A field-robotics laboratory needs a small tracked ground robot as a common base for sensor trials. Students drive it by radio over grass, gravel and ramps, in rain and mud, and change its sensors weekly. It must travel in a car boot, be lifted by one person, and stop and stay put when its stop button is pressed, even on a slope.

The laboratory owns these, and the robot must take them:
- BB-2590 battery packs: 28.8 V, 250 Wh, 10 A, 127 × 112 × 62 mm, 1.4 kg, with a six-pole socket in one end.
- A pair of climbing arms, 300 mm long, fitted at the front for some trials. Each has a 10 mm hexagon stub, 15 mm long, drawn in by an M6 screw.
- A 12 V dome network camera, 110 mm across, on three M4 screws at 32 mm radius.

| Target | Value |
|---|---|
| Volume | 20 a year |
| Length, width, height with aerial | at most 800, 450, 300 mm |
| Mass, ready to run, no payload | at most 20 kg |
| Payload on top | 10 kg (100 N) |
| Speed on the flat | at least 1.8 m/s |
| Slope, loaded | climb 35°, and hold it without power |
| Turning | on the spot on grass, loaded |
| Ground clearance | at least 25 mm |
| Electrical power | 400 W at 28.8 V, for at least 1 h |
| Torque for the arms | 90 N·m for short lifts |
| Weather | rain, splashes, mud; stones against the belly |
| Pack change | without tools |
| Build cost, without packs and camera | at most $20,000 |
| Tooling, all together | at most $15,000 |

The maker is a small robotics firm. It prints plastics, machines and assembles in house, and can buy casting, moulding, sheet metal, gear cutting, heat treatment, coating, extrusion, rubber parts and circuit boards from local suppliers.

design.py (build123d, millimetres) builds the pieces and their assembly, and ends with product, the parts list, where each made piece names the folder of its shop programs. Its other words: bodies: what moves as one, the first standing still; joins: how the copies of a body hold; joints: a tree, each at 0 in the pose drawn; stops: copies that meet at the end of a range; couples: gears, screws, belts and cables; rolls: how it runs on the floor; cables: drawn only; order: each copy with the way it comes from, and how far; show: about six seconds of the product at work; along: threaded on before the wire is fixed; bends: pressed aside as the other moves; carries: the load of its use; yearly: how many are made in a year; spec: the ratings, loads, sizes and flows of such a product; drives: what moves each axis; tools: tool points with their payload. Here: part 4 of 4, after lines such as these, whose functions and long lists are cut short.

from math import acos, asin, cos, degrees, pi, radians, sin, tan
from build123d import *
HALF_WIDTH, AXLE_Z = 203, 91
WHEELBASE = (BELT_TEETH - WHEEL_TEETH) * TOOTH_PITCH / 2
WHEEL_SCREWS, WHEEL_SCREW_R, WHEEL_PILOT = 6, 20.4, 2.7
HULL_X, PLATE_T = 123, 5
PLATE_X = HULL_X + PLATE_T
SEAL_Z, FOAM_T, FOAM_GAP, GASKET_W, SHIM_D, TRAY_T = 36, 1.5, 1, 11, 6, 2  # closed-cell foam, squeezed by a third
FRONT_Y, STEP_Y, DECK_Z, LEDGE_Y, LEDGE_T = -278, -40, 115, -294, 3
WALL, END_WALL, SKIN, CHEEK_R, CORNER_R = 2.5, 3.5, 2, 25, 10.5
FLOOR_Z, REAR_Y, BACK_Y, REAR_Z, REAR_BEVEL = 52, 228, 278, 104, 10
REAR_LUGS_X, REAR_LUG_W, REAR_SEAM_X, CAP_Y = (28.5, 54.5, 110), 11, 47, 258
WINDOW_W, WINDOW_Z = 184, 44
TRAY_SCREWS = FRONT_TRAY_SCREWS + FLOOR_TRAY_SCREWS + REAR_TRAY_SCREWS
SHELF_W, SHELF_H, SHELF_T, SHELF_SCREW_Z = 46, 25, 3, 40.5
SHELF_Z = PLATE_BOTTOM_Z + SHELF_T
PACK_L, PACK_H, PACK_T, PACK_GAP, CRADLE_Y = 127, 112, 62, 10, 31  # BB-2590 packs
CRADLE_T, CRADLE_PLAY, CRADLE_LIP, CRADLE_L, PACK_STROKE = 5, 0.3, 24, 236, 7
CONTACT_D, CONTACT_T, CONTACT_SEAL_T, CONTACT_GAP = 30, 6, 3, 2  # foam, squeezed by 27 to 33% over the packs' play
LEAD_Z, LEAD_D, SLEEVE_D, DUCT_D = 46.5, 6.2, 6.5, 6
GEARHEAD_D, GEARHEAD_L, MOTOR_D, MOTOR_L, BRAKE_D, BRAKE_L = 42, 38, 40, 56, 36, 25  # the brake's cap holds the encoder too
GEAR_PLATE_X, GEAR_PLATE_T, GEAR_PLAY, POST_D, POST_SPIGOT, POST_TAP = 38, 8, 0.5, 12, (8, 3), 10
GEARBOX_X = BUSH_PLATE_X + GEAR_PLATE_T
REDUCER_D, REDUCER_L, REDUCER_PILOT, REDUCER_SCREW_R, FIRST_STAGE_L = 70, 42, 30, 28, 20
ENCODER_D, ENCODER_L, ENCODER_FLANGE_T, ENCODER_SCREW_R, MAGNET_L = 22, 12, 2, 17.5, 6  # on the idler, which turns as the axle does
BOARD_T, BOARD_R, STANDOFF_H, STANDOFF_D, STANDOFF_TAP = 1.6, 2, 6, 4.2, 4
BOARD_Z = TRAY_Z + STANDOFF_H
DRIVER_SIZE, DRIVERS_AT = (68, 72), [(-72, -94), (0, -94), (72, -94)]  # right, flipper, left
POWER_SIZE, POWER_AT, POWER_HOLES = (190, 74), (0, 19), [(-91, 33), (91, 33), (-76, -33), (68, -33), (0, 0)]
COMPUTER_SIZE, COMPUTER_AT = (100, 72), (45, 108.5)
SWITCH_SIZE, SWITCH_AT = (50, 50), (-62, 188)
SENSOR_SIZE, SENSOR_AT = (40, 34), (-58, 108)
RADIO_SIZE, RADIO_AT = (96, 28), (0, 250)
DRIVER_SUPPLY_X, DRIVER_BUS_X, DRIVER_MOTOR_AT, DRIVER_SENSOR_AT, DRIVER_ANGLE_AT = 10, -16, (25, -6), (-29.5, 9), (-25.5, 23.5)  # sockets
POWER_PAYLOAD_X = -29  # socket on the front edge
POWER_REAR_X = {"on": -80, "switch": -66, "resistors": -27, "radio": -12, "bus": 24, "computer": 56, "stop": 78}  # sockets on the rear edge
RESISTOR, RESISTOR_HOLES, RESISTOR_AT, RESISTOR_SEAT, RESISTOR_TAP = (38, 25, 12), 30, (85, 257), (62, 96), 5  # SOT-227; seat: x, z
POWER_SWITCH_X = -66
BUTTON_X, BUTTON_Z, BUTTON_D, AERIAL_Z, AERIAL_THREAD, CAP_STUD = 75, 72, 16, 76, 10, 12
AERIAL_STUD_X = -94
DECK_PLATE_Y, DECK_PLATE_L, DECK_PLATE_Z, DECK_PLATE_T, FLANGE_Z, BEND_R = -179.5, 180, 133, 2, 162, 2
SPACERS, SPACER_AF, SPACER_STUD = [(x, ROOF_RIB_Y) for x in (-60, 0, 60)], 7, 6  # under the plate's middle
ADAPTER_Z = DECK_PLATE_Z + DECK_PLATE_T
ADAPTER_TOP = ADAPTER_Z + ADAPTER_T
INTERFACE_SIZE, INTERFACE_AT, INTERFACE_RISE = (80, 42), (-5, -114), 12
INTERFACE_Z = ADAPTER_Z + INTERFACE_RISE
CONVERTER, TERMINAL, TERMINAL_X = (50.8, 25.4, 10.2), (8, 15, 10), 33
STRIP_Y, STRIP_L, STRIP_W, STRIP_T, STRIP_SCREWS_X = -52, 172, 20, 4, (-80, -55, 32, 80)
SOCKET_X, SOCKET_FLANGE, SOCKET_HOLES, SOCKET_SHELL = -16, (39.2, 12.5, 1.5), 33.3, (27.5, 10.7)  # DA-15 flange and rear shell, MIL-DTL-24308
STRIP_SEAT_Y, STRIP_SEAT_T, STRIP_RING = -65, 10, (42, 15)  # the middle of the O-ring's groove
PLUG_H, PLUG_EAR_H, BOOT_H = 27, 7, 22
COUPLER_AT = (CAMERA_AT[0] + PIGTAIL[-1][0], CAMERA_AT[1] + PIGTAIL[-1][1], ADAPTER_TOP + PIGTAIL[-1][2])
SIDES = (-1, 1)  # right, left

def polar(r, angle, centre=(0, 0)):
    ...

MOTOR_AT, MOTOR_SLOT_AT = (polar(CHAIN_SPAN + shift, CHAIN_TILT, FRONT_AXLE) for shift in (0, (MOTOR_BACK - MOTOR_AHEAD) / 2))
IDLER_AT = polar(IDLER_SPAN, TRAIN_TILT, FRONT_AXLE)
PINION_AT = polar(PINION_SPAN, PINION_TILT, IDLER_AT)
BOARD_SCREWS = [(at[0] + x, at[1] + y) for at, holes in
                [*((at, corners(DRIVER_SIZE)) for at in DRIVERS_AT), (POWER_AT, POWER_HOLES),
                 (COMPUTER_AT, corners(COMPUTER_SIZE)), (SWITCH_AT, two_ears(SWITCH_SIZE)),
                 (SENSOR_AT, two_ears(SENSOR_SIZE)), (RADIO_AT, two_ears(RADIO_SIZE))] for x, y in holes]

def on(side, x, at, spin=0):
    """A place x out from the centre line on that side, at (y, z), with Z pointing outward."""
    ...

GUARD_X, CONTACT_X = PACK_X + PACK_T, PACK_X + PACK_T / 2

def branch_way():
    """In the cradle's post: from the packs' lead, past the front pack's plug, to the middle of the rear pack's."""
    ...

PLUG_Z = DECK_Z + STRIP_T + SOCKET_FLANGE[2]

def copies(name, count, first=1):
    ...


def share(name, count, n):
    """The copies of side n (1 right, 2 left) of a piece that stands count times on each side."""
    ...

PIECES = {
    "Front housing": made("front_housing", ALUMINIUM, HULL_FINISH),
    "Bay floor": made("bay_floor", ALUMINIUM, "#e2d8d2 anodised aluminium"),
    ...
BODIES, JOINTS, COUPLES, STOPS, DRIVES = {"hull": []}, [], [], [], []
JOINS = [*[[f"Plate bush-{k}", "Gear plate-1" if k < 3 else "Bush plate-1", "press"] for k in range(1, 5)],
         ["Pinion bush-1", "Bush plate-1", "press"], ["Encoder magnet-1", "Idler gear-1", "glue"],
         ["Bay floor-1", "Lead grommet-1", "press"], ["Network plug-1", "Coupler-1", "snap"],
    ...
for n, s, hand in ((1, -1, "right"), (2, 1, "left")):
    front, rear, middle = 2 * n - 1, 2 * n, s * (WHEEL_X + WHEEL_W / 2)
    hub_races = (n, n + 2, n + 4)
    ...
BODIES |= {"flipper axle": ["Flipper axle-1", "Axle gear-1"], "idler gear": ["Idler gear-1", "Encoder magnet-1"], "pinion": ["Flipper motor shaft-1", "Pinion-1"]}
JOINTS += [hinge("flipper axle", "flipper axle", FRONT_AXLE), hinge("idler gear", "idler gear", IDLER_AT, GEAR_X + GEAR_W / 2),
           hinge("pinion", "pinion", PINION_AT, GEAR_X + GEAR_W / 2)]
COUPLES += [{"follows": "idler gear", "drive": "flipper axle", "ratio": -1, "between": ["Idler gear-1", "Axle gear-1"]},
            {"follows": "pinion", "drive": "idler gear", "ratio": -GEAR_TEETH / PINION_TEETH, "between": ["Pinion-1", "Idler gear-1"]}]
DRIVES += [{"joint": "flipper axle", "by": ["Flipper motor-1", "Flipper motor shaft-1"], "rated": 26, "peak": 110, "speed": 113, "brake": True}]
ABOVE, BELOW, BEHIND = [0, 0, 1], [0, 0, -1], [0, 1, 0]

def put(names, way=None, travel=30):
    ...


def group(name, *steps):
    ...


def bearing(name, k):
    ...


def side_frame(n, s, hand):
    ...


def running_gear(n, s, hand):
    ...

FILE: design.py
def track(n, s, hand):
    """The endless belt is laid round its two loose wheels, and the three go on together; they come off the same way."""
    out, inward, front, rear = [s, 0, 0], [-s, 0, 0], 2 * n - 1, 2 * n
    return [group(f"{hand} drive wheel", put(f"Wheel-{front}"), put(f"Drive carrier-{n}", inward, 50), put(share("Wheel screw", WHEEL_SCREWS, front), inward)),
            group(f"{hand} idler wheel", put(f"Idler carrier-{n}"), put(bearing("Idler bearing", n), inward), put(bearing("Idler bearing", n + 2), out),
                  put(f"Wheel-{rear}", out, 50), put(share("Wheel screw", WHEEL_SCREWS, rear), inward)),
            group(f"{hand} belt", put(f"Belt cord-{n}"), {"put": [f"Belt-{n}"], "in_place": "poured"}),  # in its mould
            group(f"{hand} track", put([f"@{hand} drive wheel", f"@{hand} idler wheel"]), {"put": [f"@{hand} belt"], "in_place": "wound"}),
            put(f"@{hand} track", out, 80), put(f"Locknut-{n}", out), put(f"Stub circlip-{n}", out), put(f"Hub cap-{n}", out)]


LEFT, RIGHT = [1, 0, 0], [-1, 0, 0]
ORDER = [
    put("Front housing-1"),
    group("bush plate", put("Bush plate-1"), put([*copies("Plate bush", 2, 3), "Pinion bush-1"], RIGHT)),
    group("idler gear", put("Idler gear-1"), put("Encoder magnet-1", LEFT)),
    group("flipper drive", put("Gear plate-1"), put(copies("Plate bush", 2), LEFT), put(copies("Post", 3), LEFT), put(copies("Post screw", 3), RIGHT),
          put(["Flipper motor-1", "Flipper motor shaft-1"], RIGHT, 50), put(copies("Reducer screw", 4), LEFT),
          put("Pinion-1", LEFT, 45), put("@idler gear", LEFT, 45), put("Axle gear-1", LEFT, 45), put("@bush plate", LEFT), put(copies("Post screw", 3, 4), LEFT),
          put("Axle encoder-1", LEFT), put(copies("Encoder screw", 2), LEFT)),
    # the torque screw stays slack until the hubs carry the axle, so that the gears' frame finds its own place
    put("@flipper drive", BELOW, 90), put("Torque screw-1", ABOVE, 40),
    put("Nose tube-1", [0, -1, 0]), put("Seam gasket-1", BEHIND), put("Bay floor-1", BEHIND), put("Seam gasket-2", BEHIND), put("Rear housing-1", BEHIND),
    *side_frame(1, -1, "right"), *side_frame(2, 1, "left"), put("Lead grommet-1", LEFT),
    put("Flipper axle-1", LEFT, 340),
    *running_gear(1, -1, "right"), *running_gear(2, 1, "left"),
    group("cradle", put("Battery cradle-1"), *[put(f"{name}-{k}", [0, s, 0]) for k, s in enumerate(SIDES, 1) for name in ("Contact block", "Contact seal")],
          put(copies("Bar insert", 2), LEFT)),
    put("@cradle", LEFT, 80), put(copies("Cradle screw", 4), LEFT),
    *track(1, -1, "right"), *track(2, 1, "left"),
    put(copies("Brake resistor", 2), BELOW, 70), put(copies("Resistor screw", 4), BELOW, 70),
    put("Satellite antenna-1", ABOVE), put("Antenna nut-1", BELOW, 70),
    put(["Aerial-1", "Stop button-1", "Power switch-1"], BEHIND),
    {"put": ["Aerial nut-1"], "path": [[0, -10, 0], [0, 0, -60]]}, {"put": copies("Button nut", 2), "path": [[0, -22, 0], [0, 0, -60]]},
    put("Strip O-ring-1", ABOVE), put("Connector strip-1", ABOVE), put(copies("Strip screw", 4), ABOVE), put("Payload socket-1", ABOVE),
    put(copies("Screw lock", 2), ABOVE),
    group("electronics", put("Electronics tray-1"), put(copies("Standoff", len(BOARD_SCREWS)), BELOW), put("Heat pad-1", ABOVE),
          put([*copies("Driver board", 3), "Power board-1", "Computer-1", "Network switch-1", "Attitude sensor-1", "Radio-1"], ABOVE),
          put(copies("Board screw", len(BOARD_SCREWS)), ABOVE), put("Tray gasket-1", ABOVE), put(copies("Tray shim", len(TRAY_SCREWS)), ABOVE)),
    put("@electronics", BELOW, 30), put(copies("Tray screw", len(TRAY_SCREWS)), BELOW),
    put(["Payload plug-1", "Plug boot-1"], ABOVE), put(copies("Plug screw", 2), ABOVE),
    group("interface", put("Interface board-1"), put(["Converter-1", "Terminal-1", "Terminal-2"], ABOVE)),
    group("camera", put("Camera adapter-1"), put(copies("Interface standoff", 4), BELOW),
          put(["Camera base-1", "Camera seal-1", "Camera cover-1", "Camera bubble-1", *copies("Camera cover screw", 2), "Coupler-1"], ABOVE),
          put(copies("Camera screw", 3), BELOW), put("Network plug-1", RIGHT)),
    group("payload plate", put("Payload plate-1"), put(copies("Adapter nut", 4), BELOW)),
    put(copies("Plate spacer", len(SPACERS)), ABOVE), put("@payload plate", ABOVE, 60),
    put(share("Flange screw", 2, 1), LEFT, 15), put(share("Flange screw", 2, 2), RIGHT, 15),
    put("@camera", ABOVE, 60), put(copies("Adapter washer", 4), ABOVE), put(copies("Adapter bolt", 4), ABOVE),
    {"put": ["@interface"], "path": [[0, 0, 0.5], [40, 0, 0], [0, 0, 60]]}, put(copies("Interface screw", 4), ABOVE),
    *[{"put": [f"Battery-{k}"], "path": [[0, s * PACK_STROKE, 0], [80, 0, 0]]} for k, s in enumerate(SIDES, 1)],
    put("Battery guard-1", LEFT), put(copies("Thumb screw", 2), LEFT),
]


# ---------------------------------------------------------------- wiring
def lead(d, colour, start, *points):
    """A cable on the hull that leaves its first point along start; a last direction follows its last point."""
    *points, end = [Vector(p) for p in points]
    legs = [(b - a).normalized() for a, b in zip(points, points[1:])]
    ways = [Vector(start), *[a + b for a, b in zip(legs, legs[1:])], end]
    return {"d": d, "finish": f"{colour} plastic", "through": [["hull", [round(v, 1) for v in p], [round(v, 3) for v in w.normalized()]]
                                                               for p, w in zip(points, ways)]}


def twisted(d, colours, pitch, start, *points):
    """Two leads that wind round each other along the way of one."""
    *points, end = points
    path = Spline(*points, tangents=(start, end))
    count = 4 * round(path.length / pitch)
    frames = [path.location_at(k / count) for k in range(count + 1)]
    return [lead(d, colour, start, *[(frame * Pos(*polar(d / 2, 90 * k + turn))).position for k, frame in enumerate(frames)], end)
            for colour, turn in zip(colours, (0, 180))]


FORE, AFT, RISE, FALL = (0, -1, 0), (0, 1, 0), (0, 0, 1), (0, 0, -1)
BOARD_TOP = BOARD_Z + BOARD_T
RUN_Z, LOW_Z, UNDER_MOTORS_Z = BOARD_TOP + 2.3, (SEAL_Z + WINDOW_Z) / 2, 61  # at the sockets; through the windows and along the tray; over the drivers
PLUGGED = 4  # how far a plug goes into its socket
POWER_FRONT, POWER_REAR = (POWER_AT[1] + s * (POWER_SIZE[1] / 2 - PLUGGED) for s in (-1, 1))
DRIVER_REAR = DRIVERS_AT[0][1] + DRIVER_SIZE[1] / 2 - PLUGGED
COMPUTER_FRONT, COMPUTER_SIDE = COMPUTER_AT[1] - COMPUTER_SIZE[1] / 2 + 1, COMPUTER_AT[0] - COMPUTER_SIZE[0] / 2 + 8
BOOT_TOP = (SOCKET_X, STRIP_Y, PLUG_Z + PLUG_H + BOOT_H)
SOCKET_FOOT_Z, TERMINAL_Z, RESISTOR_Z = DECK_Z - STRIP_SEAT_T, INTERFACE_Z + BOARD_T + 4, RESISTOR_SEAT[1] - RESISTOR[2]
TERMINAL_IN, TERMINAL_OUT = (INTERFACE_AT[0] + s * (TERMINAL_X + TERMINAL[0] / 2) for s in (1, -1))


def socket_on(driver, at, z=BOARD_TOP):
    return DRIVERS_AT[driver][0] + at[0], DRIVERS_AT[driver][1] + at[1], z


def from_driver(d, colour, driver, at, *points):
    return lead(d, colour, RISE, socket_on(driver, at), socket_on(driver, at, 52), *points)


def from_power(d, colour, to, *points):
    return lead(d, colour, AFT, (POWER_REAR_X[to], POWER_REAR, RUN_Z), *points)


def rear_pack_pair(steps=12):
    """Two cores leave the packs' lead behind the grommet, and run to the rim of the rear pack's plug."""
    way = on(1, PLATE_X, (CRADLE_Y, SHELF_Z)) * branch_way()
    start, end = SHELF_T / way.length, 1 - CONTACT_D / 2 / way.length
    return lead(4, "black", way % start, *[way @ (start + (end - start) * k / steps) for k in range(steps + 1)], way % end)


def track_leads(driver, s):
    motor, sensor = socket_on(driver, DRIVER_MOTOR_AT), socket_on(driver, DRIVER_SENSOR_AT)
    return [from_driver(4.5, "red", driver, DRIVER_MOTOR_AT, (motor[0] - s * 14, motor[1], 80), (s * 34, MOTOR_AT[0] + MOTOR_D / 2, MOTOR_AT[1]), (-s, -2, 0)),
            from_driver(4, "grey", driver, DRIVER_SENSOR_AT, (sensor[0] - s * 16, sensor[1], 92), (s * 14, MOTOR_AT[0] + BRAKE_D / 2, MOTOR_AT[1]), FORE)]


def flipper_leads():
    end, (y, z) = GEAR_PLATE_X - REDUCER_L - FIRST_STAGE_L - MOTOR_L, PINION_AT
    return [from_driver(4.5, "red", 1, DRIVER_MOTOR_AT, (14, -118, UNDER_MOTORS_Z), (-14, -142, UNDER_MOTORS_Z), (-56, -160, UNDER_MOTORS_Z), (end + 8, y + MOTOR_D / 2, z), (-1, -2, 1)),
            from_driver(4, "grey", 1, DRIVER_SENSOR_AT, (-36, -108, UNDER_MOTORS_Z), (-50, -138, UNDER_MOTORS_Z - 3), (-80, -162, UNDER_MOTORS_Z), (end - 14, y + BRAKE_D / 2, z), (-1, -2, 1)),
            from_driver(2.5, "grey", 1, DRIVER_ANGLE_AT, (-8, -76, 66), (60, -80, 66), (98, -118, UNDER_MOTORS_Z - 3), (100, -190, UNDER_MOTORS_Z - 3),
                        (GEARBOX_X + ENCODER_L / 2, IDLER_AT[0] + ENCODER_D / 2, IDLER_AT[1]), FORE)]


# Packs: two, 28.8 V (33.6 V full) and 10 A each, by their plugs and one 4 x 1.3 mm2 PTFE lead to the power board, which fuses each at 10 A,
#   reports its voltage and current to the computer, and joins them by diodes. Above 9 A from either pack its LIMIT line makes the drivers draw less.
# The power switch turns every rail on; they go off again under 24 V.
#   Motor rail, 28.8 V 15 A (6 A for each track, 3 A for the flipper): on only while RUN is there. It rises softly, and is cut at once.
#     The diodes let nothing back into the packs: between 34.7 and 35.5 V a chopper switches the two brake resistors, 5 ohm together,
#     across the rail. They take 250 W, on the rear housing's roof; the drivers feed back 3 A each at most.
#   12 V 3 A: radio, and through the stop button RUN, 1.5 A, which lifts the three brakes and enables the bridges.
#     So the button, a flat pack or a blown fuse cuts the drives and lets the brakes fall.
#   5 V 3 A: computer (which feeds the attitude sensor) and network switch.   Payload, 28.8 V fused at 3 A: payload socket.
# Right, flipper and left motor: one driver board each (three-phase bridge, limit 16 A in the winding, less when motor or board is hot),
#   by a red 3 x 1.3 mm2 PTFE lead. Hall sensors, encoder, thermistor and brake go to the same driver by a grey 10-core lead,
#   and the flipper axle's absolute encoder by a 3-core one.
# Computer: RS-485 through the power board to the drivers, which stop and brake when commands time out or the operator's stop comes by radio;
#   Ethernet through the switch to radio and payload; coax to the satellite antenna. Radio: coax to the aerial.
# Payload: the twisted pair feeds the converter, whose 12 V goes to the camera; the black lead is the camera's Ethernet; the blue one is a spare port.
# The power board's small sockets differ, so that no lead fits a wrong one: 5 V XH 2-pin, stop button XH 3-pin, payload XH 4-pin,
#   power switch PH 2-pin, radio PH 3-pin, drivers' bus GH 5-pin, computer's bus GH 6-pin.
# The leads from the tray to the hull have 80 more in loops, so that the tray can be lowered and unplugged; they are drawn taut
CABLES = [
    lead(5, "black", RIGHT, (CONTACT_X - 4, CRADLE_Y, LEAD_Z), (HULL_X - 6, CRADLE_Y, LEAD_Z), (POWER_SIZE[0] / 2 - PLUGGED, CRADLE_Y, RUN_Z), RIGHT),
    rear_pack_pair(),
    *[lead(d, colour, FORE, (x + dx, POWER_FRONT, RUN_Z), (x + dx, STEP_Y, LOW_Z), (x + dx, DRIVER_REAR, RUN_Z), FORE)
      for x, _ in DRIVERS_AT for d, colour, dx in ((4, "red", DRIVER_SUPPLY_X), (3, "grey", DRIVER_BUS_X))],
    *track_leads(0, -1), *track_leads(2, 1), *flipper_leads(),
    *[from_power(2.5, colour, to, (POWER_REAR_X[to], COMPUTER_FRONT, RUN_Z), AFT) for to, colour in (("computer", "red"), ("bus", "grey"))],
    from_power(2.5, "red", "switch", (-72, 72, LOW_Z), (-84, 96, LOW_Z), (-84, 130, LOW_Z), (-72, SWITCH_AT[1] - SWITCH_SIZE[1] / 2 + 1, RUN_Z), AFT),
    from_power(2.5, "red", "radio", (POWER_REAR_X["radio"], 80, LOW_Z), (POWER_REAR_X["radio"], 216, LOW_Z), (POWER_REAR_X["radio"], RADIO_AT[1] - RADIO_SIZE[1] / 2 + 1, RUN_Z), AFT),
    from_power(2.5, "yellow", "stop", (84, 63, LOW_Z), (102, 80, LOW_Z), (102, 180, LOW_Z), (82, 212, LOW_Z), (BUTTON_X, 234, LOW_Z), (BUTTON_X, BACK_Y - 19, BUTTON_Z - 6.5), RISE),
    from_power(2.5, "yellow", "on", (-84, 72, LOW_Z), (-94, 96, LOW_Z), (-94, 200, LOW_Z), (-80, 222, LOW_Z), (-70, 236, LOW_Z), (POWER_SWITCH_X, BACK_Y - 19, BUTTON_Z - 6.5), RISE),
    from_power(4, "red", "resistors", (POWER_REAR_X["resistors"], 80, LOW_Z), (POWER_REAR_X["resistors"], 204, LOW_Z), (-44, 224, LOW_Z), (-58, 236, LOW_Z), (-76, 245, 58),
               (-RESISTOR_AT[0], RESISTOR_AT[1] - 8, RESISTOR_Z), RISE),
    lead(4, "red", (1, 0, -0.5), (6 - RESISTOR_AT[0], RESISTOR_AT[1] - 8, RESISTOR_Z), (-56, RESISTOR_AT[1] - 14, RESISTOR_Z - 4), (56, RESISTOR_AT[1] - 14, RESISTOR_Z - 4),
         (RESISTOR_AT[0] - 6, RESISTOR_AT[1] - 8, RESISTOR_Z), (1, 0, 0.5)),
    lead(2.5, "grey", RIGHT, (COMPUTER_SIDE, 100, RUN_Z + 1), (SENSOR_AT[0] + SENSOR_SIZE[0] / 2 - 8, 100, RUN_Z + 1), RIGHT),
    lead(3, "blue", RIGHT, (COMPUTER_SIDE, 132, RUN_Z + 1), (-36, 134, RUN_Z + 1), (SWITCH_AT[0] + 8, SWITCH_AT[1] - SWITCH_SIZE[1] / 2 + 1, RUN_Z), AFT),
    lead(3, "blue", LEFT, (SWITCH_AT[0] + SWITCH_SIZE[0] / 2 - 8, 200, RUN_Z + 1), (-24, 206, RUN_Z + 1), (-20, 224, LOW_Z + 1), (-20, RADIO_AT[1] - RADIO_SIZE[1] / 2 + 1, RUN_Z - 0.5), AFT),
    lead(3, "blue", RIGHT, (SWITCH_AT[0] - SWITCH_SIZE[0] / 2 + 8, 176, RUN_Z + 1), (-102, 154, RUN_Z + 1), (-102, 100, LOW_Z), (-102, 0, LOW_Z), (-100, -20, LOW_Z), (-82, -31, LOW_Z),
         (-72, -46, LOW_Z), (-48, -54, 66), (SOCKET_X - 6, STRIP_Y, SOCKET_FOOT_Z), RISE),
    lead(3, "red", FORE, (POWER_PAYLOAD_X, POWER_FRONT, RUN_Z), (POWER_PAYLOAD_X, STEP_Y - WALL, LOW_Z), (-26, -55, 58), (SOCKET_X + 5, STRIP_Y, SOCKET_FOOT_Z), RISE),
    lead(2, "black", AFT, (60, COMPUTER_AT[1] + COMPUTER_SIZE[1] / 2 - 1, RUN_Z), (60, 210, LOW_Z), (60, 234, LOW_Z), (50, 252, 66), (14, CAP_Y, 76), (0, CAP_Y, REAR_Z - 9), RISE),
    lead(2.5, "black", RISE, (-30, RADIO_AT[1], BOARD_Z + 18), (-48, 248, AERIAL_Z - 4), (-82, 250, AERIAL_Z - 2), (AERIAL_STUD_X, BACK_Y - 9, AERIAL_Z), AFT),
    lead(4, "black", (-0.6, 0, 1), BOOT_TOP, (-40, -55, 178), (-76, -62, 177), (-104, -73, 171), (COUPLER_AT[0] - 46, COUPLER_AT[1] + 4, COUPLER_AT[2] + 3), (-0.1, -1, -0.7)),
    lead(4.5, "#2f6fd0", (0.3, 0, 1), BOOT_TOP, (4, -53, 178), (34, -60, 160), (44, -74, 132), (44, -104, 122), (44, -125, 122), FORE),
    *twisted(1.5, ("#a02020", "black"), 24, (-0.5, 0, 1), BOOT_TOP, (-50, -52, 190), (-70, -56, 175), (-73, -68, 150), (-60, -82, 128), (20, -82, 126), (64, -86, 142),
             (62, -104, 152), (TERMINAL_IN, INTERFACE_AT[1] + 5, TERMINAL_Z), RIGHT),
    lead(2.5, "black", RIGHT, (TERMINAL_OUT, INTERFACE_AT[1], TERMINAL_Z), (-53, -126, 149), (-44, -150, 148), (-36, -168, ADAPTER_TOP + 10), (0.4, -1, 0)),
]

product = {
    "name": "Tracked research robot", "yearly": 20, "pieces": PIECES,
    "bodies": BODIES, "joins": JOINS, "joints": JOINTS, "stops": STOPS, "couples": COUPLES, "drives": DRIVES,
    # it runs on its belts, inside which these wheels turn, and steers by driving them at different speeds
    "rolls": {"along": [0, -1, 0], "wheels": [["right track", "Wheel-1"], ["left track", "Wheel-3"]]},
    "tools": [{"on": "Payload plate-1", "at": [0, DECK_PLATE_Y, ADAPTER_Z], "payload_kg": 10}],
    "carries": [{"on": ["Payload plate-1"], "newtons": 100}],
    "bends": [[f"Belt cord-{n}", f"Wheel-{2 * n}"] for n in (1, 2)],  # with its belt, as the idler slides
    "order": ORDER, "cables": CABLES,
    "show": [{"move": {"roll": 600}, "seconds": 2}, {"move": {"roll": 200, "flipper axle": 180}, "seconds": 1.8},
             {"move": {"roll": -200, "flipper axle": 0}, "seconds": 1.8}, {"move": {"roll": 0}, "seconds": 1}],
    "spec": {"size": [2 * HALF_WIDTH, WHEELBASE + 2 * AXLE_Z, None], "volts": 28.8, "watts": 400,
             "grams": 16000},
}
